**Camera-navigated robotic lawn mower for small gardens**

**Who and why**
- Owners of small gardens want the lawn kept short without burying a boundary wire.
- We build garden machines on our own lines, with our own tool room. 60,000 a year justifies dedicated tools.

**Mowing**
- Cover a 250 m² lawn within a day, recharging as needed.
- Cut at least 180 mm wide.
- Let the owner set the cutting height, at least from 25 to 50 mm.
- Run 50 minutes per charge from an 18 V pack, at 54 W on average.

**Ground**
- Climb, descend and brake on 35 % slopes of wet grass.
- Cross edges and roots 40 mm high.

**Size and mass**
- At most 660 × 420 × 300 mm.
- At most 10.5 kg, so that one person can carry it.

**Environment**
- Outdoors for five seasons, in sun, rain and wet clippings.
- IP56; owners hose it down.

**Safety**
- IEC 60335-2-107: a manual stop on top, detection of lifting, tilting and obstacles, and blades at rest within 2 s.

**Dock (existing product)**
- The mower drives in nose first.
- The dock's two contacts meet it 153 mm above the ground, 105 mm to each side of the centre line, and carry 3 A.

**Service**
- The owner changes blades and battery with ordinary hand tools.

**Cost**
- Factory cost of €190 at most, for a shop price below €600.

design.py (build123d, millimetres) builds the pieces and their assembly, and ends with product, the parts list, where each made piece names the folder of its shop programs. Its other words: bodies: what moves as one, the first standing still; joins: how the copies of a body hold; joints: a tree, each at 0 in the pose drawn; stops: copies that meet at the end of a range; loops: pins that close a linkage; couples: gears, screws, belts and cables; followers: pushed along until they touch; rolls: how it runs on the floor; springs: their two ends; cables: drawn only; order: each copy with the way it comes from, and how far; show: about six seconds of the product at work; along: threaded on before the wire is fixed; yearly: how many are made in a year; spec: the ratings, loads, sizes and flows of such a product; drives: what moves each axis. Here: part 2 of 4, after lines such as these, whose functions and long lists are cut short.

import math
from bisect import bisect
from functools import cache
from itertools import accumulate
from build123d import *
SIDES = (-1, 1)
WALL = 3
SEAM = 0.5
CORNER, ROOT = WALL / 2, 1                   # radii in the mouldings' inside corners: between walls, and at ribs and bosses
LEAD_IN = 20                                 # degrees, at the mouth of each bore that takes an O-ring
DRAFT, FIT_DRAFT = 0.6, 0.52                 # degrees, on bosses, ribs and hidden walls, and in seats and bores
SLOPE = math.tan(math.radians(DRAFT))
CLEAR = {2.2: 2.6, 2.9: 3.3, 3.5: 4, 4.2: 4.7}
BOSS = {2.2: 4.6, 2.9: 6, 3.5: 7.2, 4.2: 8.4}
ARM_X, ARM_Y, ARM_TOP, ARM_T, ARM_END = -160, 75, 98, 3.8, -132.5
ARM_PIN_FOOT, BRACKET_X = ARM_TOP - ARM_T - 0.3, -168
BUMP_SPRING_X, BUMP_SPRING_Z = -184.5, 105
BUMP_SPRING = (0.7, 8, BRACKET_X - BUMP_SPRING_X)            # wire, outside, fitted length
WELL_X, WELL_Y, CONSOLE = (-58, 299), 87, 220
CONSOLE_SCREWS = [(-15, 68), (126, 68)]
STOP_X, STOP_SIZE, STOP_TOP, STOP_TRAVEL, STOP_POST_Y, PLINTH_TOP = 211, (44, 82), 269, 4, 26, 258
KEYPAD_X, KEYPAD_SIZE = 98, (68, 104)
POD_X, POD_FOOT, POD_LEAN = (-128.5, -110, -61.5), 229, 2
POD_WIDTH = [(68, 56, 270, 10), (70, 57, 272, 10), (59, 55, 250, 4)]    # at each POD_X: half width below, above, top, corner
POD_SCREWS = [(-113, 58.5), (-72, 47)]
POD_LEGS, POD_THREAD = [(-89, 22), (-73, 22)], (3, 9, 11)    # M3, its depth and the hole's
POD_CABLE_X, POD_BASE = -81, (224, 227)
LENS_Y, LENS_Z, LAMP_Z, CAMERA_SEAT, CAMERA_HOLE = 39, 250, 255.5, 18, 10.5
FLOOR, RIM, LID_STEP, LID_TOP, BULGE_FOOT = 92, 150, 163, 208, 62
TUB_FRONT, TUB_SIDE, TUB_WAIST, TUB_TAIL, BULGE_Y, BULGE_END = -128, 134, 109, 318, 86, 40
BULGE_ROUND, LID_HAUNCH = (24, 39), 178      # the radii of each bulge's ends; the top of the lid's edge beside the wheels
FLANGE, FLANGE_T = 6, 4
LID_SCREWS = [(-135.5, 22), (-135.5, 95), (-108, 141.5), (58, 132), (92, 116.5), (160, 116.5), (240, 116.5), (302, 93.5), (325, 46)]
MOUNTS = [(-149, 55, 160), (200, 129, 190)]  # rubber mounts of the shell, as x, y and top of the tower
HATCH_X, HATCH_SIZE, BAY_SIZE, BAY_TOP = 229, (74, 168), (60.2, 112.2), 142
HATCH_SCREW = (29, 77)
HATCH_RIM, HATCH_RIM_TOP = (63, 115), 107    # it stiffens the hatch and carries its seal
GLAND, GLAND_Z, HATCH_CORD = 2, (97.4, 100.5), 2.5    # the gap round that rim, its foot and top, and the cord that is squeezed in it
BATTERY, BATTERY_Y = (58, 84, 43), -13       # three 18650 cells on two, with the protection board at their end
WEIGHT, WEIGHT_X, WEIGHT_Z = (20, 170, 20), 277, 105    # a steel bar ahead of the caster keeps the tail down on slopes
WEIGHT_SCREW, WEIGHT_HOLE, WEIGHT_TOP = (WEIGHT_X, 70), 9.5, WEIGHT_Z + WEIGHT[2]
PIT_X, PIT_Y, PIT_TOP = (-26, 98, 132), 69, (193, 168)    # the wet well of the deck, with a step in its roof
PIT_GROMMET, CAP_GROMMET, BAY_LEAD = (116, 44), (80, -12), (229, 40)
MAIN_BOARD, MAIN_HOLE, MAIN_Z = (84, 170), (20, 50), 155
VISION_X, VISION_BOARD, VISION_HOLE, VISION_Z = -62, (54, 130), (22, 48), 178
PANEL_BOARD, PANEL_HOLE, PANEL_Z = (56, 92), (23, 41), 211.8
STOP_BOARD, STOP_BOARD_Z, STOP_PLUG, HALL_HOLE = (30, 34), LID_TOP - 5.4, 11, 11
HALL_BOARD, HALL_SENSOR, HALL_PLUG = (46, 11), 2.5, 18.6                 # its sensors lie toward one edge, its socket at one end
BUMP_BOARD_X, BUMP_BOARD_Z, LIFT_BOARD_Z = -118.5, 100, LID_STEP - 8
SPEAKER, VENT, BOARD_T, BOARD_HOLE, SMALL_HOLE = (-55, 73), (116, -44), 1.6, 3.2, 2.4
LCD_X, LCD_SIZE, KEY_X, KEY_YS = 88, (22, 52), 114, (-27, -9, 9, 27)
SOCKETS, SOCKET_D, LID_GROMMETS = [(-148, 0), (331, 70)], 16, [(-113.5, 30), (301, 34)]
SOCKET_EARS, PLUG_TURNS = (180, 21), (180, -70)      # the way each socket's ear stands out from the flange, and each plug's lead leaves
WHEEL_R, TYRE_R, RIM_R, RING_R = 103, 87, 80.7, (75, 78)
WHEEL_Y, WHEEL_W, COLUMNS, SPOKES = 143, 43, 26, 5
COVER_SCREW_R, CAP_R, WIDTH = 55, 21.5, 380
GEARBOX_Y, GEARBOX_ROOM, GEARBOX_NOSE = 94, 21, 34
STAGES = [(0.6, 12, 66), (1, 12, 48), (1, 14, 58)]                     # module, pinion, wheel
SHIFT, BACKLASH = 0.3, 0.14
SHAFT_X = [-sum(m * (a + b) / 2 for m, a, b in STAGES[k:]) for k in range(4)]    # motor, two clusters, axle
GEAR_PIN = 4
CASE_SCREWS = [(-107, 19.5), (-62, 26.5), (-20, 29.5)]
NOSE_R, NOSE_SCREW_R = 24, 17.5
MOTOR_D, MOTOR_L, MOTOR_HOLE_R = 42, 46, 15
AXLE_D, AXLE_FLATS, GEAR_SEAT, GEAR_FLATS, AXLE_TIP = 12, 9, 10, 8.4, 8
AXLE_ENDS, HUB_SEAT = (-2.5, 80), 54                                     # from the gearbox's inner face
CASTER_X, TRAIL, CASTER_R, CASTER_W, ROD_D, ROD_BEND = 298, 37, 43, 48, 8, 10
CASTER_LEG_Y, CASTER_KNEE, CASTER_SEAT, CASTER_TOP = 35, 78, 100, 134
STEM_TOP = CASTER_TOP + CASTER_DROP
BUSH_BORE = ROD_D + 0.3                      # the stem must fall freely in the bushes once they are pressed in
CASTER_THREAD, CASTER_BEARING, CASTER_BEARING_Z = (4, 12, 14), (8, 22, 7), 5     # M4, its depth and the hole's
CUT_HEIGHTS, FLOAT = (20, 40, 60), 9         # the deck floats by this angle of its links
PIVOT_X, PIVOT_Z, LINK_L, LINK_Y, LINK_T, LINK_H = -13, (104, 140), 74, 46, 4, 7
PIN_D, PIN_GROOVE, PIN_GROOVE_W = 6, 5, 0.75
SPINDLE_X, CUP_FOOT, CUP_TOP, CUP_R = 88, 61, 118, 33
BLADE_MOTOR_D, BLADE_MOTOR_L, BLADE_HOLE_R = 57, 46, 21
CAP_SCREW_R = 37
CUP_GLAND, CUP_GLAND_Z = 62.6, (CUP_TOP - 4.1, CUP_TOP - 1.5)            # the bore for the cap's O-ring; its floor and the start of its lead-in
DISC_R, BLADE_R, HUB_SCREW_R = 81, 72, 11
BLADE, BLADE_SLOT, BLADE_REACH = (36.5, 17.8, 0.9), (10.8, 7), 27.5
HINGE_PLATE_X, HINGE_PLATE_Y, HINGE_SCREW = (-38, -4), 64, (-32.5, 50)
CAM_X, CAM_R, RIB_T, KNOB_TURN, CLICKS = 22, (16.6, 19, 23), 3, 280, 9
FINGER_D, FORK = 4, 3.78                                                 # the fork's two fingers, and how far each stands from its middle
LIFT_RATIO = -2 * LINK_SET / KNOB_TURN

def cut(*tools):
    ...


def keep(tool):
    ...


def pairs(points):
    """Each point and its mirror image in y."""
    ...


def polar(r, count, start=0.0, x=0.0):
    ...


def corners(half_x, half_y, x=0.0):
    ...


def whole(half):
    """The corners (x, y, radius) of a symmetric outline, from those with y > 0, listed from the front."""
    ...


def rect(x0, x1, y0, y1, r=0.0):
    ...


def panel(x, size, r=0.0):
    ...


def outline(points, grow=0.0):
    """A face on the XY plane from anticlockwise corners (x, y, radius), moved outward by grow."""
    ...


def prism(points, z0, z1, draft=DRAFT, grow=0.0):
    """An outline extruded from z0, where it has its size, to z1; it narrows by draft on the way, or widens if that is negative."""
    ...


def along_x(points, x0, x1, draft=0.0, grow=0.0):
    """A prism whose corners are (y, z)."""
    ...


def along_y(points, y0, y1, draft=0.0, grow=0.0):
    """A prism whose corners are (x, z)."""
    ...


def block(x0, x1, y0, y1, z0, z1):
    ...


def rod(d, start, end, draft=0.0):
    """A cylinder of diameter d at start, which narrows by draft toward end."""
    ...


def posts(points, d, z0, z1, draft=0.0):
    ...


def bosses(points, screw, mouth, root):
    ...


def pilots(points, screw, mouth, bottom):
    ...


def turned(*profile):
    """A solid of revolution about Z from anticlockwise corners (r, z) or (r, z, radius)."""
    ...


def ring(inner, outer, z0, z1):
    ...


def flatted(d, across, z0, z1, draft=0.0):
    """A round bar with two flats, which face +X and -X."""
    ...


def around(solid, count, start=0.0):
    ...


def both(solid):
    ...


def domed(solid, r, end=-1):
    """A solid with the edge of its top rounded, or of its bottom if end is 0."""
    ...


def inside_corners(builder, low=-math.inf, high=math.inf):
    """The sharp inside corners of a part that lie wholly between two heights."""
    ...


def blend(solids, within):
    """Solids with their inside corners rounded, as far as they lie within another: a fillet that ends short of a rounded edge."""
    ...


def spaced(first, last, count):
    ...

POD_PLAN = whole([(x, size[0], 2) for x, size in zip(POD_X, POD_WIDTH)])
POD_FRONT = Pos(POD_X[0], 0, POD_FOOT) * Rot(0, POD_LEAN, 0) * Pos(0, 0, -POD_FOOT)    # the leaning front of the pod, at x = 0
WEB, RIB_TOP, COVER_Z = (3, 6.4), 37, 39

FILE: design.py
def make_wheel_cover():
    """Five petals between five ribbed spokes, round a pentagon."""
    rim, top, half = RING_R[0] - SEAM, WHEEL_W + 0.6, math.radians(180 / SPOKES)
    edge = [(30, 5.5), (62, 7), (rim + 4, 17)]
    mirrored = [(x * math.cos(2 * half) + y * math.sin(2 * half), x * math.sin(2 * half) - y * math.cos(2 * half)) for x, y in edge[::-1]]
    petal = edge + [((rim + 16) * math.cos(half), (rim + 16) * math.sin(half))] + mirrored
    pentagon = lambda r: [(*p, 4) for p in polar(r, SPOKES)]
    with BuildPart() as cover:
        add(rod(2 * rim, (0, 0, COVER_Z), (0, 0, COVER_Z + 2.2)))
        add(around(prism(petal, COVER_Z + 2.2, top, 20) & rod(2 * rim - 0.4, (0, 0, COVER_Z), (0, 0, top + 1), 3), SPOKES))
        cut(*around(prism(petal, COVER_Z, top - 2.4, 20, -2.6) & rod(2 * rim - 8, (0, 0, COVER_Z), (0, 0, top), 3), SPOKES))
        for lean in (-1, 0, 1):
            add(around(prism([(27, 3.2 * lean - 0.9), (rim - 1.5, 4.8 * lean - 1.1), (rim - 1.5, 4.8 * lean + 1.1), (27, 3.2 * lean + 0.9)], COVER_Z + 2.2, top - 0.6, 8), SPOKES))
        add(prism(pentagon(31.5), COVER_Z + 2.2, top + 0.6, 10))
        cut(prism(pentagon(27.5), COVER_Z + 2, top + 1, -20))
        cut(rod(2 * CAP_R - 6, (0, 0, COVER_Z), (0, 0, top)))
        screws = polar(COVER_SCREW_R, SPOKES, 180 / SPOKES)
        add(bosses(screws, 2.9, RIB_TOP - 7, top - 2))
        cut(*pilots(screws, 2.9, RIB_TOP - 7, top - 2.2))
    return cover.part


CAP_BEAD = (COVER_Z - 0.1, COVER_Z + 2)      # the crest of the bead, and the cap's seat


def make_hub_cap():
    """A dome whose thin skirt snaps into the wheel cover."""
    (crest, seat), neck, top = CAP_BEAD, CAP_R - 3.1, WIDTH / 2 - WHEEL_Y
    with BuildPart() as cap:
        add(turned((neck - 1.3, COVER_Z - 5), (neck - 0.5, COVER_Z - 5), (neck + 0.6, crest - 1), (neck + 0.65, crest), (neck, crest), (neck, seat), (CAP_R, seat), (CAP_R - 0.6, top - 2.4, 1.5),
                   (CAP_R / 2, top - 0.2, 50), (0, top), (0, top - 2), (CAP_R / 2, top - 2.2, 30), (neck - 1.4, top - 3.4)))
    return cap.part


# ---- Caster. The rod's origin is on the swivel axis, on the floor; the wheel's pieces have their axis along Z.


def caster_path():
    return [(0, 0, STEM_TOP), (0, 0, CASTER_KNEE), (0, CASTER_LEG_Y, CASTER_KNEE), (TRAIL, CASTER_LEG_Y, CASTER_R), (TRAIL, -CASTER_BEARING_Z - CASTER_BEARING[2] - 0.1, CASTER_R)]


def make_caster_rod():
    with BuildPart() as caster:
        with BuildLine() as path:
            FilletPolyline(*caster_path(), radius=ROD_BEND)
        with BuildSketch(Plane.XY.offset(caster_path()[0][2])):
            Circle(ROD_D / 2)
        sweep(path=path.wire())
        thread, tapped, drilled = CASTER_THREAD
        for end, inward in ((caster_path()[0], Vector(0, 0, -1)), (caster_path()[-1], Vector(0, 1, 0))):
            cut(rod(thread, end, Vector(end) + inward * tapped), rod(3.3, end, Vector(end) + inward * drilled))
    return caster.part


CASTER_HUB = [(CASTER_R - 6, 0), (CASTER_R - 5.7, CASTER_W / 2 - 3)]    # narrowest at the seam, so that the two halves trap the tyre
CASTER_BEARING_SEAT = CASTER_BEARING[1] - 0.08                          # bored
CASTER_HOLE = (18, CASTER_BEARING_Z - 2)                                # behind the bearing: its diameter and its inner end


def make_caster_half(stock=0.0):
    """Half of the hollow hub, with a bearing seat in its flat side."""
    (r0, _), (r1, z1) = CASTER_HUB
    side, seat, bore, (hole, foot) = CASTER_W / 2, CASTER_BEARING_Z, CASTER_BEARING_SEAT / 2 - stock, CASTER_HOLE
    with BuildPart() as half:
        add(turned((r0 - 2, 0), (r0, 0), (r1, z1), (r1 - 2, z1), (r1 - 2.2, side, 1.5), (11.4, side, 1), (11.1, seat + 7.8), (bore, seat + 7.3), (bore - stock / 3, seat), (hole / 2, seat), (hole / 2, foot),
                   (13.2, foot), (13.6, side - 2.2), (r1 - 4.2, side - 2.2), (r1 - 4, z1 - 2), (r0 - 2.25, z1 - 2)))
    return half.part


def make_caster_tyre():
    """Its bore is 2.2% under the hub's size."""
    (r0, _), (r1, z1) = CASTER_HUB
    band = [(CASTER_R - 3.6, -z1), (CASTER_R - 0.4, -10, 40), (CASTER_R, 0), (CASTER_R - 0.4, 10, 40), (CASTER_R - 3.6, z1)]
    with BuildPart() as tyre:
        add(turned(*band, (0.978 * r1, z1), (0.978 * r0, 0), (0.978 * r1, -z1)))
        # Block tread: rows of short grooves that lean left and right in turn
        vee = prism([(0, 0), (1.5, -1.8), (1.5, 1.8)], -3.6, 3.6, 0)
        for k, z in enumerate((-16, -8, 0, 8, 16)):
            r = CASTER_R - (0.7, 0.95, 2.6)[abs(k - 2)]
            groove = Pos(r, 0, z) * Rot(0, -math.copysign((0, 2, 16)[abs(k - 2)], z), 0) * Rot(35 * (-1) ** k, 0, 0) * vee
            cut(*around(groove, 24, 7.5 * (k + 1)))
    return tyre.part


def make_caster_bush():
    with BuildPart() as bush:
        add(turned((BUSH_BORE / 2, -2), (7.7, -2), (7.7, 0), (6.04, 0), (5.96, 8.8), (5.6, 10), (BUSH_BORE / 2 + 0.11, 10)))
    return bush.part


def make_caster_cap():
    """A soft plug, 0.6 larger than the hub's bore."""
    side = CASTER_W / 2
    with BuildPart() as cap:
        add(turned((0, side + 0.4), (9.8, side + 0.4), (9.9, side - 4), (11.1, side - 4), (11.6, side - 3), (11.7, side), (CASTER_R - 10, side), (CASTER_R - 10.2, side + 1.6, 0.8), (0, side + 2)))
    return cap.part


# ---- Wheel gearbox. Z runs outward along the axle from the inner face of the cover.
GEARBOX = whole([(-112, 25, 9), (-40, 34.5, 60), (34.5, 34.5, 34)])
GEAR_COVER_T = 3
GEAR_LEVELS = (5.3, 10.3, 12, 18.5, 19)
GEAR_PIN_Z = (1.8, 25.8)                     # each pin is shut in between two blind holes
SLEEVE = (6.4, 2.3)                          # four sleeves reach through the gasket and seat on the tub
INNER_BEARING, OUTER_BEARING, SEAL_W = (8, 16, 5), (10, 22, 6), 5
INNER_SEAT, OUTER_SEAT = INNER_BEARING[1] - 0.04, OUTER_BEARING[1] - 0.04      # bored
OUTER_BEARING_Z, GEAR_FACE = GEARBOX_ROOM + 1.5, GEARBOX_ROOM - 0.3
AXLE_STEPS = (6.8, OUTER_BEARING_Z + OUTER_BEARING[2])
AXLE_GROOVE = (6, -0.85, -0.1)               # for an E-clip to DIN 6799
MOTOR_SHAFT = (3, 2.5, 19)                   # diameter, across its flats, length
GEAR_BORE, GEAR_BUSH = GEAR_PIN + 0.08, (GEAR_PIN + 0.05, 6, 12)
BUSH_SEAT = GEAR_BUSH[1] - 0.02               # pressing closes the bush's bore by 0.016, which leaves 0.03 to 0.05 on an h8 pin
GEAR_HUBS, HUB_PLAY = (16, 18), 0.6          # until the axle goes in, the output gear's hubs lie in the cover and the case with this play
GEAR_HUB_Z = (9.5, OUTER_BEARING_Z - 0.6)
PINION_Z, PINION_BORE = (GEAR_LEVELS[2] - 1, MOTOR_SHAFT[2]), (MOTOR_SHAFT[0] + 0.05, MOTOR_SHAFT[1] + 0.05)


def teeth(module, count, pinion):
    """An involute gear of 20 degrees. A pinion has a tooth on +X and a positive shift, a wheel a gap and a negative one."""
    shift, pressure = SHIFT if pinion else -SHIFT, math.radians(20)
    pitch = module * count / 2
    base, root, tip = pitch * math.cos(pressure), pitch - module * (1.25 - shift), pitch + module * (1 + shift)
    involute = lambda a: math.tan(a) - a
    half = lambda r: (math.pi / 2 + 2 * shift * math.tan(pressure) - BACKLASH / 2) / count + involute(pressure) - involute(math.acos(min(base / r, 1)))
    start = max(base, root)
    edges = []
    for k in range(count):
        middle = 2 * math.pi * (k + (0 if pinion else 0.5)) / count
        at = lambda r, side, turn=0.0: Vector(r * math.cos(a := middle + turn + side * half(r)), r * math.sin(a))
        for side in SIDES:
            edges.append(Edge.make_three_point_arc(*(at(r, side) for r in (start, 0.6 * start + 0.4 * tip, tip))))
            edges += [Edge.make_line(at(root, side), at(start, side))] if start > root else []
        edges += [Edge.make_line(at(tip, -1), at(tip, 1)), Edge.make_line(at(root, 1), at(root, -1, 2 * math.pi / count))]
    return Face(Wire(edges))


def gear(stage, pinion, z0, z1):
    module, small, large = STAGES[stage]
    return Solid.extrude(Pos(0, 0, z0) * teeth(module, small if pinion else large, pinion), (0, 0, z1 - z0))


def make_motor_pinion():
    with BuildPart() as pinion:
        add(gear(0, True, *PINION_Z))
        cut(flatted(*PINION_BORE, *PINION_Z))
    return pinion.part


def make_first_cluster():
    low, _, step, face, high = GEAR_LEVELS
    with BuildPart() as cluster:
        add([gear(1, True, low, step), gear(0, False, step, face)])
        cut(turned((4.2, step + 2.6), (16.2, step + 2.6), (16.4, face), (4, face)))
        add(rod(8, (0, 0, face), (0, 0, high), DRAFT))
        cut(*(rod(GEAR_BORE, (0, 0, (low + high) / 2), (0, 0, end), -FIT_DRAFT) for end in (low, high)))
    return cluster.part


def make_second_cluster(stock=0.0):
    low, step, _, _, high = GEAR_LEVELS
    with BuildPart() as cluster:
        add([gear(1, False, low, step), gear(2, True, step, high)])
        cut(rod(BUSH_SEAT - 2 * stock, (0, 0, low), (0, 0, high)))
    return cluster.part


def make_output_gear():
    with BuildPart() as output:
        add([gear(2, False, GEAR_LEVELS[2], GEAR_FACE), rod(GEAR_HUBS[0], (0, 0, GEAR_HUB_Z[0]), (0, 0, GEAR_LEVELS[2])), rod(GEAR_HUBS[1], (0, 0, GEAR_FACE), (0, 0, GEAR_HUB_Z[1]), 5)])
        cut(flatted(GEAR_SEAT + 0.06, GEAR_FLATS + 0.06, 0, OUTER_BEARING_Z))
    return output.part


def axle_profile():
    """The axle's outline from the gearbox's end outward, as (diameter, z)."""
    (inner, outer), (gear_step, seal_step) = AXLE_ENDS, AXLE_STEPS
    return [(AXLE_TIP - 1, inner), (AXLE_TIP, inner + 0.5), (AXLE_TIP, gear_step), (GEAR_SEAT - 0.8, gear_step), (GEAR_SEAT, gear_step + 0.4), (GEAR_SEAT, seal_step),
            (AXLE_D - 0.6, seal_step), (AXLE_D, seal_step + 0.5), (AXLE_D, outer - 0.5), (AXLE_D - 1, outer)]


AXLE_THREAD = (6, 13, 17)                    # M6, depth of the thread and of the hole
FLATS_PLAY = (0.06, 0.2)                     # the flats are this much under size, so that any sintered gear and any moulded wheel slides on
AXLE_SEATS = ((GEAR_FLATS - FLATS_PLAY[0], AXLE_STEPS[0] - 1, OUTER_BEARING_Z - 0.3), (AXLE_FLATS - FLATS_PLAY[1], HUB_SEAT, AXLE_ENDS[1]))    # across the flats, from, to


def make_axle():
    (inner, outer), (thread, tapped, drilled) = AXLE_ENDS, AXLE_THREAD
    with BuildPart() as axle:
        add(turned((0, inner), *((d / 2, z) for d, z in axle_profile()), (thread / 2, outer), (thread / 2, outer - tapped), (2.5, outer - tapped), (2.5, outer - drilled), (0, outer - drilled - 0.9)))
        cut(ring(AXLE_GROOVE[0], AXLE_D, *AXLE_GROOVE[1:]))
        for across, z0, z1 in AXLE_SEATS:
            cut(*around(block(across / 2, AXLE_D, -AXLE_D, AXLE_D, z0, z1), 2))
    return axle.part


def gear_pins():
    return [(x, 0) for x in SHAFT_X[1:3]]


def bearing_seat(d, mouth, shoulder, stock):
    """A seat with a lead-in, as bored, or as moulded with stock a side and draft."""
    way = math.copysign(1, shoulder - mouth)
    return [rod(d - 2 * stock, (0, 0, mouth), (0, 0, shoulder), FIT_DRAFT if stock else 0), rod(d + 0.7, (0, 0, mouth), (0, 0, mouth + way), 45)]


def make_gear_case(stock=0.0):
    roof, seat = GEARBOX_ROOM + 2.5, OUTER_BEARING[1]
    mounts = polar(NOSE_SCREW_R, 4, 45)
    with BuildPart() as case:
        add([prism(GEARBOX, GEAR_COVER_T, roof), rod(2 * NOSE_R, (0, 0, roof), (0, 0, GEARBOX_NOSE), DRAFT), *posts(gear_pins(), 8.4, roof, GEAR_PIN_Z[1] + 2, DRAFT)])
        cut(prism(GEARBOX, GEAR_COVER_T, GEARBOX_ROOM, DRAFT, -2.5))
        fillet(inside_corners(case), 1.2)
        # The nose is cored out between the bearing seat and the four screws that hold it to the tub
        cut(turned((seat / 2 + 2.4, GEARBOX_ROOM), (NOSE_R - 2.4, GEARBOX_ROOM), (NOSE_R - 2.6, GEARBOX_NOSE - 2.5, 1.2), (seat / 2 + 2.6, GEARBOX_NOSE - 2.5, 1.2)) - posts(mounts, 9, GEARBOX_ROOM, GEARBOX_NOSE, -DRAFT))
        add(bosses(pairs(CASE_SCREWS), 2.9, GEAR_COVER_T, GEARBOX_ROOM) + posts(gear_pins(), 8, GEAR_LEVELS[4] + 0.3, GEARBOX_ROOM))
        add(posts(mounts, SLEEVE[0], GEARBOX_NOSE, GEARBOX_NOSE + SLEEVE[1]))
        cut(*posts(mounts, CLEAR[3.5], GEARBOX_NOSE, GEARBOX_NOSE + SLEEVE[1]))
        cut(rod(GEAR_HUBS[1] + HUB_PLAY, (0, 0, 0), (0, 0, OUTER_BEARING_Z)), *bearing_seat(OUTER_SEAT, GEARBOX_NOSE, OUTER_BEARING_Z, stock))
        cut(*pilots(pairs(CASE_SCREWS), 2.9, GEAR_COVER_T, GEAR_COVER_T + 14), *pilots(mounts, 3.5, GEARBOX_NOSE, GEARBOX_ROOM + 1.5), *posts(gear_pins(), GEAR_PIN - 0.04, GEAR_LEVELS[4], GEAR_PIN_Z[1]))
    return case.part


def make_gear_cover(stock=0.0):
    (_, seat, width), collar = INNER_BEARING, GEAR_LEVELS[2] - 0.5
    with BuildPart() as cover:
        add([prism(GEARBOX, 0, GEAR_COVER_T, 1), *posts(gear_pins(), 8, GEAR_COVER_T, GEAR_LEVELS[0] - 0.3), rod(seat + 4.6, (0, 0, GEAR_COVER_T), (0, 0, collar), 1)])
        cut(rod(GEAR_HUBS[0] + HUB_PLAY, (0, 0, GEAR_HUB_Z[0] - 0.3), (0, 0, collar), -DRAFT), rod(GEAR_HUBS[0] + 1.8, (0, 0, collar), (0, 0, collar - 0.8), 45))
        cut(rod(13.2, (0, 0, width), (0, 0, collar)), *bearing_seat(INNER_SEAT, 0, width, stock))
        cut(*posts(gear_pins(), GEAR_PIN + 0.03, GEAR_PIN_Z[0] - 0.3, 5), *posts(pairs(CASE_SCREWS), CLEAR[2.9], 0, 3), *posts(polar(MOTOR_HOLE_R, 4, 45, SHAFT_X[0]), 3.4, 0, 3), *posts([(SHAFT_X[0], 0)], 13.1, 0, 3))
    return cover.part


DRIVE_GASKET = (19, SLEEVE[0] + 0.2, 3)      # its bore, which keeps the lip seal in, its holes and its thickness


def make_drive_gasket():
    with BuildPart() as gasket:
        with BuildSketch():
            Circle(NOSE_R)
            Circle(DRIVE_GASKET[0] / 2, mode=Mode.SUBTRACT)
            with PolarLocations(NOSE_SCREW_R, 4, 45):
                Circle(DRIVE_GASKET[1] / 2, mode=Mode.SUBTRACT)
        extrude(amount=DRIVE_GASKET[2])
    return gasket.part


# ---- Chassis: a sealed tub with its lid
TUB = whole([(TUB_FRONT, TUB_SIDE, 14), (BULGE_END + 6, TUB_SIDE, 12), (70, TUB_WAIST, 12), (TUB_TAIL, TUB_WAIST, 72)])
DOME = whole([(-102, 97, 40), (287, 97, 55)])
GROOVE = (-1, 2, 2.4)                        # the seal's groove: from and to outside the tub's wall, and its depth
HATCH_SEAT = FLOOR + 4.5
SPOT_FACE = TUB_SIDE - 0.9                   # seats of the gearbox screws
CHIMNEY = (16.5, 22, LID_TOP - WALL - 0.5)   # bore, outside and top of the cam's bearing
CAM_SEAL_Z = LID_TOP - WALL - 5
GROMMET_HOLE, VENT_HOLE = 16, 8              # a lead comes with its grommet on it, and its plugs pass the hole one by one
# Each Hall board's place, with its sensors toward the magnet: one behind each arm of the bumper, and one over the caster's stem
BUMP_BOARDS = [Pos(BUMP_BOARD_X, side * ARM_Y, BUMP_BOARD_Z + BOARD_T) * Rot(0, 0, -90) * Rot(180, 0, 0) for side in SIDES]
LIFT_BOARD = Pos(CASTER_X + HALL_SENSOR, 0, LIFT_BOARD_Z - BOARD_T) * Rot(0, 0, 90)


def hall_screws(board=Location()):
    return [tuple((board * Pos(side * HALL_HOLE, 0)).position)[:2] for side in SIDES]


def bulge(wall):
    """Round the gearbox on the right. Its rear end follows the output gear, and stays 5 clear of the blades when the deck floats."""
    lean = (RIM - BULGE_FOOT) * SLOPE
    side_view = [(TUB_FRONT + lean, BULGE_FOOT, BULGE_ROUND[0]), (BULGE_END - lean, BULGE_FOOT, BULGE_ROUND[1]), (BULGE_END, RIM), (TUB_FRONT, RIM)]
    body = along_y(side_view, BULGE_Y - 1, TUB_SIDE + 1, grow=-wall).intersect(prism(rect(-150, 60, BULGE_Y, TUB_SIDE), RIM, 50, DRAFT, -wall)).solid()
    flanks = body.faces().sort_by(Axis.Y)
    body = body.fillet(7 - wall, [edge for face in (flanks[0], flanks[-1]) for edge in face.edges().sort_by(Axis.Z)[:-1]])
    return body & prism(TUB, RIM, 50, DRAFT, -wall)


def barrel(wall):
    """Round the motor on the right."""
    body = rod(MOTOR_D + 10 - 2 * wall, (SHAFT_X[0], 35, WHEEL_R), (SHAFT_X[0], BULGE_Y + 10, WHEEL_R)).intersect(prism(rect(-120, -50, 40 + wall, 100), FLOOR + 6, 70, 3)).solid()
    return body.fillet(5 - wall, body.faces().sort_by(Axis.Y)[0].edges().sort_by(Axis.Z)[:-1])


def pit(wall=0.0):
    """The deck's well under each step of its roof, or what lies within wall of it."""
    return [domed(prism(rect(PIT_X[0], x, -PIT_Y, PIT_Y, 8), FLOOR - 1, top + wall, 1, wall), CORNER + wall) for x, top in zip(PIT_X[1:], PIT_TOP)]

def tub_body(wall=0.0):
    """The tub as a solid, or the room inside it."""
    def recess(*tools):
        """Its foot is an inside corner of the room."""
        cut(*tools)
        if wall:
            fillet(body.edges(Select.NEW).filter_by(lambda edge: edge.center().Z < RIM - 1), CORNER)

    with BuildPart() as body:
        add(prism(TUB, RIM, FLOOR + wall, DRAFT, -wall))
        fillet(body.edges().group_by(Axis.Z)[0], 4.5 - wall)
        # The bulges of the gearboxes, and of the motors beside them
        add(both(bulge(wall)))
        add(both(barrel(wall)))
        if not wall:
            add(both(blend([block(-150, 60, 20, 150, FLOOR, RIM), bulge(0), barrel(0)], prism(TUB, FLOOR + 1, 70, 5, -5.2))))
        # The deck's well, the seat of the hinge plate, the battery bay and the dish over the caster with its oval seat
        recess(domed(prism(rect(HINGE_PLATE_X[0], 0, -HINGE_PLATE_Y, HINGE_PLATE_Y, 2), FLOOR - 1, FLOOR + WALL + wall, 1, wall + SEAM), ROOT if wall else SEAM))
        recess(*pit(wall))
        recess(domed(prism(panel(HATCH_X, HATCH_SIZE, 5), FLOOR - 1, HATCH_SEAT + wall, 1, wall + SEAM), 1.2))
        gland, rim = (prism(panel(HATCH_X, HATCH_RIM, 5), FLOOR - 1, top + wall, DRAFT, gap + wall) for gap, top in ((GLAND + 0.05, GLAND_Z[1]), (0.4, HATCH_RIM_TOP + 0.5)))
        recess(gland)
        cut(rim, domed(prism(panel(HATCH_X, BAY_SIZE, 4), FLOOR - 1, BAY_TOP + wall, 1, wall), CORNER + wall / 2))
        recess(*both(domed(prism(rect(180, 213, 95, 125, 3), FLOOR - 1, 132 + wall, 1, wall), CORNER + wall)))
        cut(Pos(CASTER_X, 0) * turned((0, FLOOR - 1), (28 + wall, FLOOR - 1), (14 + wall / 3, CASTER_SEAT + wall), (0, CASTER_SEAT + wall)),
            prism(panel(CASTER_X, (22, 48), 10), FLOOR - 1, CASTER_SEAT + wall, 2, wall))
    return body.part


def drive_holes(side, beyond=2.0):
    """What a side core takes from the tub's wall: the axle's hole, and four screw holes with their spot faces."""
    inner, outer = side * (TUB_SIDE - 5), side * (TUB_SIDE + beyond)
    holes = [rod(AXLE_D + 3, (0, inner, WHEEL_R), (0, outer, WHEEL_R))]
    for x, z in polar(NOSE_SCREW_R, 4, 45):
        holes += [rod(CLEAR[3.5], (x, inner, WHEEL_R + z), (x, outer, WHEEL_R + z)), rod(7.6, (x, side * SPOT_FACE, WHEEL_R + z), (x, outer, WHEEL_R + z))]
    return holes


def bumper_bracket():
    """On the right: a box, open below, whose lower edges guide the bumper's arm and keep the magnet in. Its front is the spring's seat.."""
    sole, back, half = lambda x: ARM_TOP + 0.15 - (x - ARM_X) * SLOPE, TUB_FRONT + 2, 10.5
    front, seat = BRACKET_X - 4, BRACKET_X + (BUMP_SPRING_Z + BUMP_SPRING[1] / 2 - ARM_TOP + 1) * SLOPE
    side_view = lambda drop, foot: along_y([(front, sole(front) - foot), (back, sole(back) - foot), (back, RIM - drop), (-140, RIM - drop), (front, 118 - drop)], ARM_Y - 15, ARM_Y + 15)
    upright = lambda x0, x1, y0, y1, draft=-DRAFT: prism(rect(x0, x1, ARM_Y + y0, ARM_Y + y1), ARM_TOP - 1, RIM + 1, draft)
    with BuildPart() as bracket:
        add([upright(seat, back, -half, half), *(upright(seat - 2.5, seat + 1, y - 0.8, y + 0.8) for y in (-5.3, 5.3))])
        cut(upright(seat + 2, back + 2, 2 - half, half - 2, DRAFT) & side_view(FLANGE_T, 5))
        add([upright(ARM_X, back, -0.8, 0.8), upright(seat + 1, ARM_X, -1.8, 1.8)])
        keep(side_view(0, 0))
        add(bosses([(ARM_X, ARM_Y)], 4.2, ARM_PIN_FOOT, RIM)[0] & side_view(2, 10))
        # Its walls and web are rounded into each other and into the tub's front
        add(along_y([(TUB_FRONT + (RIM - sole(TUB_FRONT)) * SLOPE, sole(TUB_FRONT)), (back, sole(back)), (back, RIM), (TUB_FRONT, RIM)], ARM_Y - 14, ARM_Y + 14))
        fillet(inside_corners(bracket, ARM_TOP - 1).filter_by(lambda edge: edge.center().X > seat + 1 and edge.center().Z > ARM_TOP + 5), 0.8)
        cut(*pilots([(ARM_X, ARM_Y)], 4.2, ARM_PIN_FOOT, ARM_TOP + 27))
    return bracket.part


def gussets():
    """Under the flange, to each side of the screws on the straight walls."""
    rib = Solid.make_loft([(Pos(0, 0, z) * outline(rect(-half, half, -2, out))).outer_wire() for z, half, out in ((RIM - 28, 0.7, 0.3), (RIM - 2, 1, FLANGE - 0.5))], ruled=True)
    frames = [Pos(x, TUB_WAIST) if x > 0 else Pos(TUB_FRONT, y) * Rot(0, 0, 90) for x, y in LID_SCREWS if abs(y - TUB_WAIST - 7.5) < 0.1 or x < TUB_FRONT]
    return [half for frame in frames for side in SIDES for half in both(frame * Pos(6.5 * side, 0) * rib)]


def weight_seat():
    """On the right: a boss that passes through the counterweight and ends just under its top, and crossed ribs on which it lies.."""
    (x, y), reach, root = WEIGHT_SCREW, WEIGHT[0] / 2, FLOOR + WALL - 1
    ribs = [prism(rect(x - a, x + a, y - b, y + b), WEIGHT_Z, root, -DRAFT) for a, b in ((reach, 0.9), (0.9, reach))]
    return bosses([WEIGHT_SCREW], 4.2, WEIGHT_TOP - 0.4, root)[0] + ribs


def make_tub():
    floor, roof = FLOOR + WALL, PIT_TOP[0] + WALL
    hatch_screws, board_screws, bump_screws = corners(*HATCH_SCREW, HATCH_X), corners(*MAIN_HOLE, HATCH_X), pairs(hall_screws(BUMP_BOARDS[1]))
    with BuildPart() as tub:
        add(tub_body())
        # The well stands higher than the rim
        add([step & prism(TUB, RIM, LID_TOP, 0) for step in pit(WALL)])
        step_x, step_z = PIT_X[1], PIT_TOP[1]
        add(blend([pit(WALL)[0], block(step_x - 20, step_x + 20, -90, 90, RIM, step_z + WALL)], prism(panel(step_x, (20, 2 * PIT_Y - 7)), step_z + 1, step_z + 9, 5)))
        cut(*pit())
        add(prism(TUB, RIM, RIM - FLANGE_T, 1, FLANGE) - prism(TUB, RIM, RIM - FLANGE_T, 0, -1.5))
        fillet(inside_corners(tub, RIM - FLANGE_T, RIM - FLANGE_T), CORNER)
        add(posts(pairs(LID_SCREWS), 12, RIM, RIM - FLANGE_T, 1))
        add(both(bumper_bracket()) + gussets())
        cut(tub_body(WALL))
        cut(prism(TUB, RIM, RIM - GROOVE[2], 0, GROOVE[1]) - prism(TUB, RIM, RIM - GROOVE[2], 0, GROOVE[0]))
        # Ribs, bosses, the caster's tower and the cam's bearing
        for x, y0, y1 in ((84, PIT_Y + 1.5, TUB_WAIST - 2), (118, PIT_Y + 1.5, TUB_WAIST - 2), (160, 2 - TUB_WAIST, TUB_WAIST - 2), (-46, -40, 40)):
            add(both(prism(rect(x - 1.1, x + 1.1, y0, y1), floor, floor + 16)) if y0 > 0 else prism(rect(x - 1.1, x + 1.1, y0, y1), floor, floor + 16))
        fillet(inside_corners(tub, floor, floor).filter_by(Axis.Y).filter_by(lambda edge: PIT_X[0] - 25 < edge.center().X < HATCH_X - 50), ROOT)
        add(bosses(hatch_screws, 3.5, HATCH_SEAT + 13, HATCH_SEAT + 1) + bosses(board_screws, 2.9, MAIN_Z, BAY_TOP + 1) + bosses(bump_screws, 2.2, BUMP_BOARD_Z, floor - 1)
            + posts([(CASTER_X, 0)], 18, CASTER_SEAT + 1, CASTER_TOP - 2, DRAFT) + both(weight_seat()))
        fillet(tub.edges(Select.NEW), ROOT)
        add(both(prism(rect(HINGE_SCREW[0], PIT_X[0] - 1.5, HINGE_SCREW[1] - 2.4, HINGE_SCREW[1] + 2.4), floor + 1, floor + 12.5)) + bosses(pairs([HINGE_SCREW]), 3.5, floor + 13, floor + 1))
        add([rod(CHIMNEY[1], (CAM_X, 0, roof), (CAM_X, 0, CHIMNEY[2]), DRAFT), rod(CHIMNEY[1] + 2.4, (CAM_X, 0, roof), (CAM_X, 0, CAM_SEAL_Z - 1.6))])
        # A wall parts the battery from the room for its lead and plug
        end = BATTERY_Y + BATTERY[1] / 2 + 0.3
        add(prism(rect(HATCH_X - BAY_SIZE[0] / 2 - 0.5, HATCH_X + BAY_SIZE[0] / 2 + 0.5, end, end + 2.2), BAY_TOP + 1, BAY_TOP - 16))
        fillet(inside_corners(tub, BAY_TOP, BAY_TOP), ROOT)
        cut(*pilots(hatch_screws, 3.5, HATCH_SEAT, HATCH_SEAT + 11), *pilots(pairs([HINGE_SCREW]), 3.5, floor, floor + 11), *pilots(board_screws, 2.9, MAIN_Z, MAIN_Z - 10),
            *posts(pairs(LID_SCREWS), CLEAR[3.5], RIM, RIM - FLANGE_T), rod(CHIMNEY[0], (CAM_X, 0, CHIMNEY[2]), (CAM_X, 0, PIT_TOP[0]), -FIT_DRAFT),
            *(rod(12, (CASTER_X, 0, end), (CASTER_X, 0, (CASTER_SEAT + CASTER_TOP - 2) / 2), FIT_DRAFT) for end in (CASTER_SEAT, CASTER_TOP - 2)),
            *pilots(bump_screws, 2.2, BUMP_BOARD_Z, floor - 1), *posts([PIT_GROMMET], GROMMET_HOLE, PIT_TOP[1], PIT_TOP[1] + WALL), *posts([VENT], VENT_HOLE, PIT_TOP[1], PIT_TOP[1] + WALL),
            prism(rect(BAY_LEAD[0] - 13, BAY_LEAD[0] + 13, BAY_LEAD[1] - 7.5, BAY_LEAD[1] + 10, 3), BAY_TOP, BAY_TOP + WALL, 0))
        cut(*drive_holes(-1), *drive_holes(1), *pilots(pairs([WEIGHT_SCREW]), 4.2, WEIGHT_TOP, floor + 1))
        # The lead-in for the hatch's seal, and two round marks in the floor
        cut(prism(panel(HATCH_X, HATCH_RIM, 5), HATCH_SEAT, HATCH_SEAT + 1.2, 30, GLAND + 0.6))
        cut(Pos(-52, 0) * turned((0, FLOOR), (3, FLOOR), (2, FLOOR + 1), (0, FLOOR + 1)), Pos(-85, 0) * turned((13, FLOOR), (14.6, FLOOR), (14.2, FLOOR + 0.4), (13.4, FLOOR + 0.4)))
    return tub.part


def make_counterweight():
    """A length of square bar."""
    with BuildPart() as weight:
        extrude(outline(panel(WEIGHT_X, WEIGHT)), WEIGHT[2])
        with Locations(*pairs([WEIGHT_SCREW])):
            Hole(WEIGHT_HOLE / 2)
    return weight.part


def make_lid_gasket():
    """Lies in the tub's groove and stands 0.8 above it."""
    with BuildPart() as gasket:
        add(prism(TUB, RIM - GROOVE[2], RIM + 0.8, 0, GROOVE[1] - 0.6))
        cut(prism(TUB, RIM - GROOVE[2], RIM + 0.8, 0, GROOVE[0] + 0.6))
    return gasket.part


def lid_body(wall=0.0):
    """The lid above its flange, or the room inside it."""
    edge = 3 - wall / 2
    with BuildPart() as body:
        # No screw fits behind the wheels, so the edge is a deep beam there
        add(both(prism(TUB, RIM, LID_HAUNCH - wall, 2, -wall) & prism(rect(-150, 64, 88, 150), RIM, LID_TOP, 2, -wall)))
        fillet(body.edges().group_by(Axis.Z)[-1], edge)
        add(domed(prism(TUB, RIM, LID_STEP - wall, 2, -wall), edge))
        keypad = prism(panel(KEYPAD_X, KEYPAD_SIZE, 8), CONSOLE + WALL - wall, LID_TOP - WALL - 1, -1, -wall)
        for storey in (domed(prism(DOME, RIM, LID_TOP - wall, 2, -wall), 5 - wall), domed(keypad, CORNER) if wall else keypad):
            add(storey)
            if not wall:
                fillet(body.edges(Select.NEW).filter_by(lambda edge: edge.center().Z > RIM + 1), CORNER)
    return body.part


def make_lid():
    ceiling_z, pad, collar = LID_TOP - WALL, CONSOLE + WALL, CHIMNEY[1] / 2 + 2.2
    vision_screws, panel_screws = corners(*VISION_HOLE, VISION_X), corners(*PANEL_HOLE, KEYPAD_X)
    sensors = [(hall_screws(Pos(STOP_X, 0)), STOP_BOARD_Z), (hall_screws(LIFT_BOARD), LIFT_BOARD_Z)]
    with BuildPart() as lid:
        add([prism(TUB, RIM, RIM + WALL, 1, FLANGE), *posts(pairs(LID_SCREWS), 12, RIM, RIM + WALL, 1), *(prism(rect(x - 12, x + 16, y - 12, y + 12), RIM, RIM + WALL, 1) for x, y, _ in pairs(MOUNTS[:1]))])
        add(both(prism(rect(MOUNTS[1][0] - 12, MOUNTS[1][0] + 12, TUB_WAIST, MOUNTS[1][1]), RIM, RIM + WALL, 1)))
        add([Pos(*socket) * Rot(0, 0, turn) * prism(whole([(-19, 13, 0), (14, 13, 8)]), RIM, RIM + WALL, 1) for socket, turn in zip(SOCKETS, SOCKET_EARS)])
        add(lid_body())
        fillet(inside_corners(lid, RIM + WALL, RIM + WALL), CORNER)
        cut(lid_body(WALL))
        # Towers for the shell's rubber mounts, and bosses
        add([rod(26.6, (x, y, RIM), (x, y, top), 1) for x, y, top in pairs(MOUNTS)])
        cut(*(domed(rod(21.6, (x, y, RIM), (x, y, top - 4), 1), ROOT) for x, y, top in pairs(MOUNTS)), *(rod(14, (x, y, top - 4), (x, y, top), -1) for x, y, top in pairs(MOUNTS)))
        add(bosses(pairs(LID_SCREWS), 3.5, RIM + 15, RIM + 1) + bosses(pairs(CONSOLE_SCREWS), 3.5, CONSOLE, LID_TOP - 1) + bosses(vision_screws, 2.9, VISION_Z + BOARD_T, ceiling_z + 1)
            + bosses(panel_screws, 2.2, PANEL_Z + BOARD_T, CONSOLE + 1) + [b for screws, z in sensors for b in bosses(screws, 2.2, z, min(z + 6, ceiling_z + 1))])
        fillet(lid.edges(Select.NEW), ROOT)
        add(posts(sensors[0][0], BOSS[2.2] + 0.6, LID_TOP, LID_TOP + 2.4, 1))
        add(Pos(CAM_X, 0) * turned((collar + 0.9, ceiling_z - 8.5), (collar + 2.6, ceiling_z - 8.5), (collar + 2.7, ceiling_z + 1), (collar - 0.1, ceiling_z + 1), (collar, ceiling_z - 7)))
        fillet(lid.edges(Select.NEW), ROOT)
        cut(*pilots(pairs(LID_SCREWS), 3.5, RIM, RIM + 13), *pilots(pairs(CONSOLE_SCREWS), 3.5, CONSOLE, LID_TOP), *pilots(vision_screws, 2.9, VISION_Z, ceiling_z - 1),
            *pilots(panel_screws, 2.2, PANEL_Z, CONSOLE + 1), *(h for screws, z in sensors for h in pilots(screws, 2.2, z, z + 6)))
        # Openings for the cam, the pod, the speaker, the leads, the display and the keys
        cut(*posts([(CAM_X, 0)], 18, ceiling_z, LID_TOP), *posts([(POD_CABLE_X, 0)], 18, ceiling_z, LID_TOP), *posts(pairs(POD_LEGS), 3.4, ceiling_z, LID_TOP), *posts(SOCKETS, SOCKET_D + 0.3, RIM, RIM + WALL),
            *posts([SPEAKER], 20, ceiling_z, LID_TOP), *posts(LID_GROMMETS, GROMMET_HOLE, LID_STEP - WALL, LID_STEP),
            prism(panel(LCD_X, LCD_SIZE, 1), CONSOLE, pad, 0), *posts([(KEY_X, y) for y in KEY_YS], 9, CONSOLE, pad))
    return lid.part


def make_hatch():
    screws, rim = corners(*HATCH_SCREW, HATCH_X), panel(HATCH_X, HATCH_RIM, 5)
    with BuildPart() as hatch:
        add([prism(panel(HATCH_X, HATCH_SIZE, 5), FLOOR + WALL, FLOOR, 1), *posts(screws, 10, FLOOR + WALL, HATCH_SEAT)])
        # A deep rim enters the bay, with a ledge under the seal
        add([prism(rim, FLOOR + WALL, HATCH_RIM_TOP, DRAFT), prism(rim, FLOOR + WALL, GLAND_Z[0], 1, GLAND - 0.3)])
        cut(domed(prism(rim, FLOOR + WALL, HATCH_RIM_TOP, -DRAFT, -2), CORNER, 0))
        cut(prism(panel(HATCH_X, (52, 122), 4), FLOOR, FLOOR + 0.8, 60) - prism(panel(HATCH_X, (13, 26), 1), FLOOR + 0.8, FLOOR + 0.4, 20), *posts(screws, 7.4, FLOOR, FLOOR + 2.2), *posts(screws, CLEAR[3.5], FLOOR, HATCH_SEAT))
    return hatch.part


# Pieces cut from sheet: outline, width of a frame, thickness
POD_FOOT_PLAN = rect(POD_CABLE_X - 16, POD_CABLE_X + 16, -31, 31, 5)
POD_SEAL_PLAN = whole([(POD_X[0], POD_WIDTH[0][0], 2), (POD_X[1], POD_WIDTH[1][0], 2), (POD_X[2] - 0.7, POD_WIDTH[2][0], 2)])    # at the rear it stands back from the hood's gate
POD_GASKET, FOOT_GASKET = (POD_SEAL_PLAN, 3, 3), (POD_FOOT_PLAN, 3, 3)    # closed-cell EPDM foam, squeezed to 2
BATTERY_PAD = (panel(0, [size - 4 - 2 * CORNER for size in HATCH_RIM], 3), 6)
DISPLAY_WINDOW = (panel(0, (LCD_SIZE[0] + 12, LCD_SIZE[1] + 12), 4), 1)


def flat_gasket(plan, width, thickness):
    with BuildPart() as gasket:
        extrude(outline(plan) - outline(plan, -width), thickness)
    return gasket.part


def flat_piece(plan, thickness):
    with BuildPart() as piece:
        extrude(outline(plan), thickness)
    return piece.part


def make_hatch_gasket():
    """A round cord between the hatch's rim and the bay's wall. It is squeezed sideways, by 20%, so that it loads neither plate nor screws."""
    path = outline(panel(0, HATCH_RIM, 5), GLAND / 2 - 0.03).outer_wire()
    with BuildPart() as gasket:
        with BuildSketch(Plane(path @ 0, x_dir=(0, 0, 1), z_dir=path % 0)):
            Circle(HATCH_CORD / 2)
        sweep(path=path)
    return gasket.part


def make_pod_gasket():
    return flat_gasket(*POD_GASKET)


def make_foot_gasket():
    return flat_gasket(*FOOT_GASKET)


def make_battery_pad():
    return flat_piece(*BATTERY_PAD)


def make_display_window():
    return flat_piece(*DISPLAY_WINDOW)


def make_key_mat():
    """Four hollow keys, each with a plunger over its switch, on a sheet whose rim the panel board presses under the lid."""
    plan, foot, keys = panel(KEY_X, (12.4, 70), 3), PANEL_Z + BOARD_T, [(KEY_X, y) for y in KEY_YS]
    with BuildPart() as mat:
        add([prism(plan, foot - 0.5, CONSOLE + 0.4, 1), *posts(keys, 8.6, CONSOLE, CONSOLE + 5, 2)])
        cut(prism(plan, foot - 0.5, CONSOLE - 1, 1, -1.4), *posts(keys, 6.6, CONSOLE - 1, CONSOLE + 3, 2))
        add(posts(keys, 3.2, foot + 5.3, CONSOLE + 3, -2))
    return mat.part


def camera_screws():
    return [(y + side * CAMERA_HOLE, LENS_Z) for y in (-LENS_Y, LENS_Y) for side in SIDES]


def make_camera_bar(drilled=True):
    """The pod's floor, with a seat for each camera and a hollow foot."""
    low, high = POD_BASE
    seat = POD_X[0] + CAMERA_SEAT / math.cos(math.radians(POD_LEAN)) - (POD_FOOT - high) * math.tan(math.radians(POD_LEAN))
    with BuildPart() as bar:
        add([prism(POD_PLAN, high, low, 1.5), prism(POD_FOOT_PLAN, LID_TOP + 2, low, -1)])
        cut(prism(POD_FOOT_PLAN, LID_TOP + 2, low, 1, -2.5))
        add(posts(pairs(POD_LEGS), 6, LID_TOP, low, -1) + both(prism(rect(seat, seat + 6.5, LENS_Y - 15, LENS_Y + 15, 2), high, LENS_Z + 10, POD_LEAN)))
        cut(*posts(pairs(POD_SCREWS), CLEAR[2.9], low, high, -2), *posts([(POD_CABLE_X, 0)], 18, low, high, -2))
        if drilled:
            cut(*(POD_FRONT * rod(2.5, (CAMERA_SEAT, y, z), (CAMERA_SEAT + 8, y, z)) for y, z in camera_screws()))
            thread, tapped, deep = POD_THREAD
            cut(*posts(pairs(POD_LEGS), thread, LID_TOP, LID_TOP + tapped), *posts(pairs(POD_LEGS), 2.5, LID_TOP, LID_TOP + deep))
    return bar.part


def bare_board(size, holes, d):
    with BuildPart() as board:
        with BuildSketch():
            RectangleRounded(*size, 2)
            with Locations(*holes):
                Circle(d / 2, mode=Mode.SUBTRACT)
        extrude(amount=BOARD_T)
    return board.part


def make_main_board():
    return bare_board(MAIN_BOARD, corners(*MAIN_HOLE), BOARD_HOLE)


def make_vision_board():
    return bare_board(VISION_BOARD, corners(*VISION_HOLE), BOARD_HOLE)


def make_panel_board():
    return bare_board(PANEL_BOARD, corners(*PANEL_HOLE), SMALL_HOLE)


def make_hall_board():
    return bare_board(HALL_BOARD, hall_screws(), SMALL_HOLE)


def make_stop_board():
    return bare_board(STOP_BOARD, hall_screws(), SMALL_HOLE)


# ---- Deck: a parallelogram of two links carries the blade motor, the guard and the disc
CHEEK = (LINK_Y + LINK_T + 0.5, LINK_Y + LINK_T + 4.9)       # the hinge plate's cheeks lie outside the links
WING = (LINK_Y - 4.8, LINK_Y - 0.5)                          # and the carrier's wings inside them
YOKE = (LINK_Y - 5.1, LINK_Y - 1.1)                          # the follower's arms turn on the pins' ends, inside the clips
PIN_HEAD, PIN_GRIP, PIN_L = (9, 1.8), 9.3, 14.5
PIN_BORE = PIN_D + 0.2
GUARD_Z, HUB_Z, HUB_R, DISC_Z = CUP_FOOT - WALL, (50, 60), 15, 43
BLADE_SHAFT, MOTOR_SEAL = (8, 6.5), 50                       # the O-ring under the motor lies outside its screws
SHAFT_REACH, SHAFT_THREAD = CUP_FOOT + WALL - HUB_Z[0], (4, 11)      # a screw and washer on the shaft's end carry the hub


def pin_holes(points, inner, outer):
    """Holes along Y through both sides, at (x, z)."""
    return [rod(PIN_BORE, (x, side * inner, z), (x, side * outer, z)) for side in SIDES for x, z in points]


def make_hinge_plate():
    top = FLOOR + WALL
    with BuildPart() as plate:
        add(prism(rect(*HINGE_PLATE_X, -HINGE_PLATE_Y, HINGE_PLATE_Y, 2), FLOOR, top, 1))
        cut(*(prism(rect(PIVOT_X - 9, PIVOT_X + reach, y0, y1, 1), FLOOR, top, 0) for y0, y1, reach in ((-33, -14, 6), (-12, 12, 6), (14, 33, 6), (40, CHEEK[0] - 0.1, 12), (0.1 - CHEEK[0], -40, 12))))
        add(both(prism(rect(PIVOT_X - 11, PIVOT_X + 8.5, *CHEEK), top, PIVOT_Z[1] + 8)))
        add(both(prism(rect(PIVOT_X - 10.5, PIVOT_X - 7.5, CHEEK[1] - 2, HINGE_PLATE_Y - 1), top, PIVOT_Z[1]) & along_x([(50, top), (63, top), (53, PIVOT_Z[1]), (50, PIVOT_Z[1])], -30, 0)))
        cut(*posts(pairs([HINGE_SCREW]), CLEAR[3.5], FLOOR, top), *pin_holes([(PIVOT_X, z) for z in PIVOT_Z], CHEEK[0] - 1, CHEEK[1] + 1))
    return plate.part


def make_link():
    """Two arms on a cross bar."""
    outer = LINK_Y + LINK_T
    with BuildPart() as link:
        for z in (-1, 1):
            add([*both(prism(rect(-10, LINK_L + 8, LINK_Y, outer), 0, 8 * z)), prism(rect(-10, -6.4, -LINK_Y - 1, LINK_Y + 1), 0, 4.5 * z)])
        keep(along_y([(-9.6, 0), (-9.5, -4.8), (-6, -LINK_H), (LINK_L + 3, -LINK_H, 3), (LINK_L + 6.6, -3, 3), (LINK_L + 7, 0), (LINK_L + 6.6, 3, 3), (LINK_L + 3, LINK_H, 3), (-6, LINK_H), (-9.5, 4.8)], -outer - 1, outer + 1))
        cut(*pin_holes([(0, 0), (LINK_L, 0)], LINK_Y - 1, outer + 1))
    return link.part


def link_pin_profile():
    head, high = PIN_HEAD
    return [(0, -PIN_L), (PIN_D / 2 - 0.5, -PIN_L), (PIN_D / 2, 0.6 - PIN_L), (PIN_D / 2, 0), (head / 2, 0), (head / 2, high - 0.4), (head / 2 - 0.4, high), (0, high)]


def make_link_pin():
    with BuildPart() as pin:
        add(turned(*link_pin_profile()))
        cut(ring(PIN_GROOVE, PIN_HEAD[0], -PIN_GRIP - PIN_GROOVE_W, -PIN_GRIP))
    return pin.part


REACH, RIB_R = CAM_X - PIVOT_X, (CAM_R[1] + CAM_R[2]) / 2
HELIX = math.atan(-LIFT_RATIO * REACH / RIB_R)
FINGER_Y, FORK_Y, FORK_WEB = CAM_R[1] + 0.6, 28, 1.8


def on_fork(u, v):
    """A point (x, z) of the follower's fork, which leans with the cam's rib."""
    return REACH + u * math.cos(HELIX) - v * math.sin(HELIX), u * math.sin(HELIX) + v * math.cos(HELIX)


def finger_holes(beyond=1.0):
    return [rod(FINGER_D - 0.04, (x, 1 - FORK_Y, z), (x, -YOKE[1] - beyond, z)) for x, z in (on_fork(0, side * FORK) for side in SIDES)]


def make_fork():
    """Two fingers along Z that straddle the cam's rib, on a web with two pegs, which are welded into the follower by ultrasound."""
    fingers = [(0, side * FORK) for side in SIDES]
    with BuildPart() as fork:
        add(prism(panel(0, (FINGER_D + 2.4, 2 * FORK + FINGER_D + 2.4), 3), 0, FORK_WEB, 2))
        add(posts(fingers, FINGER_D + 0.1, FORK_WEB, FORK_Y - FINGER_Y, DRAFT))
        add([Pos(*finger) * turned((0, -7), (FINGER_D / 2 - 0.4, -7), (FINGER_D / 2, -6), (FINGER_D / 2, 0), (0, 0)) for finger in fingers])
    return fork.part


def make_follower():
    """A yoke that carries the fork."""
    (inner, outer), sole, crest, foot, end = YOKE, -5.2, 13, -LINK_H - 3, REACH + 7
    side_view = [(-5.4, 0), (-4.6, -3.6), (-1, sole), (14, sole), (19, foot), (end, foot), (end - 1.5, 9), (-1.5, 9), (-4.6, 3.6)]
    boss = [(REACH - 4.4, foot), (REACH + 4.4, foot), (REACH + 4.2, -2), (REACH + 2.6, 7.6), (REACH - 4.2, 7.6)]
    with BuildPart() as follower:
        add(both(prism(rect(-7, end + 1, inner, outer), foot, 10) & along_y(side_view, inner - 1, outer + 1)))
        add(both(prism(rect(20, end - 4, outer - 1, LINK_Y + LINK_T), foot, -LINK_H)))
        add(along_y(boss, -outer + 1, -FORK_Y + 1) & prism(rect(REACH - 8, REACH + 8, -outer, -FORK_Y), foot, 10))
        # The bridge is a deep truss, so that both arms lift alike; its top falls toward the cam, to clear the rib's high end
        wedge = along_y([(-5, sole), (10.6, sole), (10.6, 7), (-5, crest)], -outer, outer)
        add([bar & wedge for bar in (prism(rect(-4, 9.6, 2 - inner, inner - 2), sole, crest), *both(prism(rect(5.6, 9.6, inner - 3, inner + 1), sole, crest)))])
        for k, y in enumerate(spaced(4.2 - inner, inner - 4.2, 7)):
            (base, tip, way), limit = ((-1.8, 7.4, -1), (7.4, -1.8, 1))[k % 2], lambda v: max(4.2 - inner, min(v, inner - 4.2))
            cut(prism([(base, limit(y + 9 * way), 0.8), (tip, y, 0.8), (base, limit(y - 9 * way), 0.8)], sole, crest, -DRAFT))
        cut(*pin_holes([(0, 0)], inner - 1, outer + 1), *finger_holes())
    return follower.part


def make_carrier():
    """The blade motor's cup, with a wing on each side for the links."""
    rear, floor = PIVOT_X + LINK_L, CUP_FOOT + WALL
    screws = polar(CAP_SCREW_R, 4, 45, SPINDLE_X)
    with BuildPart() as carrier:
        add([rod(2 * CUP_R, (SPINDLE_X, 0, CUP_TOP), (SPINDLE_X, 0, CUP_FOOT), DRAFT), *posts(screws, 7, CUP_TOP, CUP_TOP - 13, DRAFT)])
        add([Pos(SPINDLE_X, 0) * web for web in around(prism(rect(CUP_R - 2, CAP_SCREW_R - 2, -1.5, 1.5), CUP_TOP, CUP_TOP - 13), 4, 45)])
        wing = rect(rear - 8, SPINDLE_X + 2.5, *WING)
        add(both(prism(wing, CUP_TOP, PIVOT_Z[0] - 8)))
        add([prism(rect(x - 1.5, x + 1.5, -WING[0] - 1, WING[0] + 1), CUP_TOP, PIVOT_Z[0] - 8) for x in (SPINDLE_X - 14, SPINDLE_X - 1)])
        fillet(inside_corners(carrier).filter_by(lambda edge: edge.bounding_box().size.Z > 20), 1.2)
        add(both(prism(wing, CUP_TOP, PIVOT_Z[1] + 8)))
        cut(domed(rod(2 * (CUP_R - WALL), (SPINDLE_X, 0, CUP_TOP), (SPINDLE_X, 0, floor), DRAFT), CORNER, 0))
        cut(*posts([(SPINDLE_X, 0)], CUP_GLAND, *CUP_GLAND_Z), *posts([(SPINDLE_X, 0)], CUP_GLAND, CUP_GLAND_Z[1], CUP_TOP, -LEAD_IN))
        cut(*posts([(SPINDLE_X, 0)], 20.2, CUP_FOOT, floor), Pos(SPINDLE_X, 0) * ring(MOTOR_SEAL - 0.4, MOTOR_SEAL + 4, floor - 1.2, floor), *posts(polar(BLADE_HOLE_R, 6, 0, SPINDLE_X), 4.5, CUP_FOOT, floor))
        cut(*pilots(screws, 2.9, CUP_TOP, CUP_TOP - 11), *pin_holes([(rear, z) for z in PIVOT_Z], WING[0] - 1, WING[1] + 1))
    return carrier.part


def make_carrier_cap():
    top, screws = CUP_TOP + WALL, polar(CAP_SCREW_R, 4, 45, SPINDLE_X)
    with BuildPart() as cap:
        add([*posts([(SPINDLE_X, 0)], 2 * CUP_R + 3, CUP_TOP, top, 1), *posts(screws, 9, CUP_TOP, top, 1)])
        # The spigot for the O-ring, with a shoulder that pushes the ring past the cup's lead-in
        (low, high), spigot, shoulder = CUP_GLAND_Z, CUP_R - 3.3, CUP_GLAND / 2 - 0.2
        add(Pos(SPINDLE_X, 0) * turned((spigot - 1.7, low - 2.4), (spigot - 0.5, low - 2.4), (spigot, low - 0.4), (spigot, high), (shoulder, high), (shoulder + 0.1, CUP_TOP), (spigot - 1.8, CUP_TOP)))
        cut(*posts(screws, CLEAR[2.9], CUP_TOP, top), *posts([CAP_GROMMET], GROMMET_HOLE, CUP_TOP, top))
    return cap.part


def make_guard():
    plan = whole([(-2, 69, 26), (44, 75, 20), (55, 125, 0), (178, 125, 0)])
    hood = lambda wall: along_x([(wall - 117, 40 - wall), (117 - wall, 40 - wall), (112 - wall, CUP_FOOT - wall, 15 - wall), (wall - 112, CUP_FOOT - wall, 15 - wall)], -10 - wall, 190 + wall)
    with BuildPart() as guard:
        add(hood(0))
        cut(hood(WALL))
        keep(prism(plan, 39, CUP_FOOT + 1, 1))
        cut(*posts([(SPINDLE_X, 0)], 33, GUARD_Z, CUP_FOOT), *posts(polar(BLADE_HOLE_R, 3, 0, SPINDLE_X), 4.5, GUARD_Z, CUP_FOOT), *posts(polar(BLADE_HOLE_R, 3, 60, SPINDLE_X), 10, GUARD_Z, CUP_FOOT))
    return guard.part


def make_blade_hub(drilled=True):
    with BuildPart() as hub:
        add(rod(2 * HUB_R, (0, 0, HUB_Z[0]), (0, 0, HUB_Z[1])))
        cut(flatted(BLADE_SHAFT[0] + 0.04, BLADE_SHAFT[1] + 0.04, *HUB_Z))
        if drilled:
            cut(*posts(polar(HUB_SCREW_R, 3, 180), 4, *HUB_Z), rod(4, (0, 0, sum(HUB_Z) / 2), (HUB_R, 0, sum(HUB_Z) / 2)))
    return hub.part


BLADE_SEAT = CUT_HEIGHTS[1] + 1.4
INSERT_HOLE, INSERT_L = 5.6, 8


def make_disc():
    top, pivots = HUB_Z[0], polar(BLADE_R, 3, 180)
    with BuildPart() as disc:
        add(turned((0, top - 3), (22, top - 3, 20), (45, DISC_Z, 20), (DISC_R, DISC_Z, 1), (DISC_R - 0.2, DISC_Z + 8), (DISC_R - 2.4, DISC_Z + 8), (DISC_R - 2.6, DISC_Z + 3), (45.3, DISC_Z + 3, 20), (22.3, top, 20), (0, top)))
        # A crescent above each blade, the pivot bosses, the dome under the spindle's screw, and the ring that centres the disc on the hub
        add([seat & rod(2 * DISC_R - 3, (0, 0, 0), (0, 0, top)) for seat in posts(polar(DISC_R + 24, 3, 180), 88, DISC_Z, DISC_Z - 0.9, 20)])
        add(posts(pivots, 12, BLADE_SEAT, DISC_Z) + posts(pivots, 12, DISC_Z + 1, BLADE_SEAT + INSERT_L + 3, 1) + posts([(0, 0)], 14, top - 2, top - 5.2, 5))
        add(turned((HUB_R + 0.15, top), (HUB_R + 2, top), (HUB_R + 1.9, top + 2.5), (HUB_R + 0.6, top + 2.5), (HUB_R + 0.17, top + 2)))
        cut(*posts(pivots, INSERT_HOLE, BLADE_SEAT, BLADE_SEAT + INSERT_L + 1), *posts(polar(HUB_SCREW_R, 3, 180), 4.5, DISC_Z, top), *posts([(0, 0)], 9.8, top, top - 3.4, 1), *posts(polar(20, 3, 0), 4, DISC_Z, top - 2.4))
    return disc.part


BLADE_BEVEL = 20

BLADE_X = (BLADE_REACH - BLADE[0], BLADE_REACH)
SLOT_X = (0.05, 0.05 + BLADE_SLOT[0] - BLADE_SLOT[1])        # the centres of the slot's ends, with the blade flung out


def make_blade():
    _, width, thickness = BLADE
    bevel = thickness / math.tan(math.radians(BLADE_BEVEL))
    with BuildPart() as blade:
        add(along_x([(-width / 2, 0), (width / 2, 0), (width / 2 - bevel, thickness), (bevel - width / 2, thickness)], *BLADE_X))
        with BuildSketch(), Locations((sum(SLOT_X) / 2, 0)):
            SlotOverall(*BLADE_SLOT)
        extrude(amount=thickness, mode=Mode.SUBTRACT)
    return blade.part


CAM_FOOT, CAM_NECK, CAM_TOP, CAM_DRIVE = 122, 228, 238, (12, 9)
CAM_RAKE = 4                                 # degrees, at both ends of its wall, where the mould's halves shut on each other
CAM_COLLAR = PIT_TOP[0] - 0.5                # under the well's roof: it holds cam and knob down against the detent when the deck floats
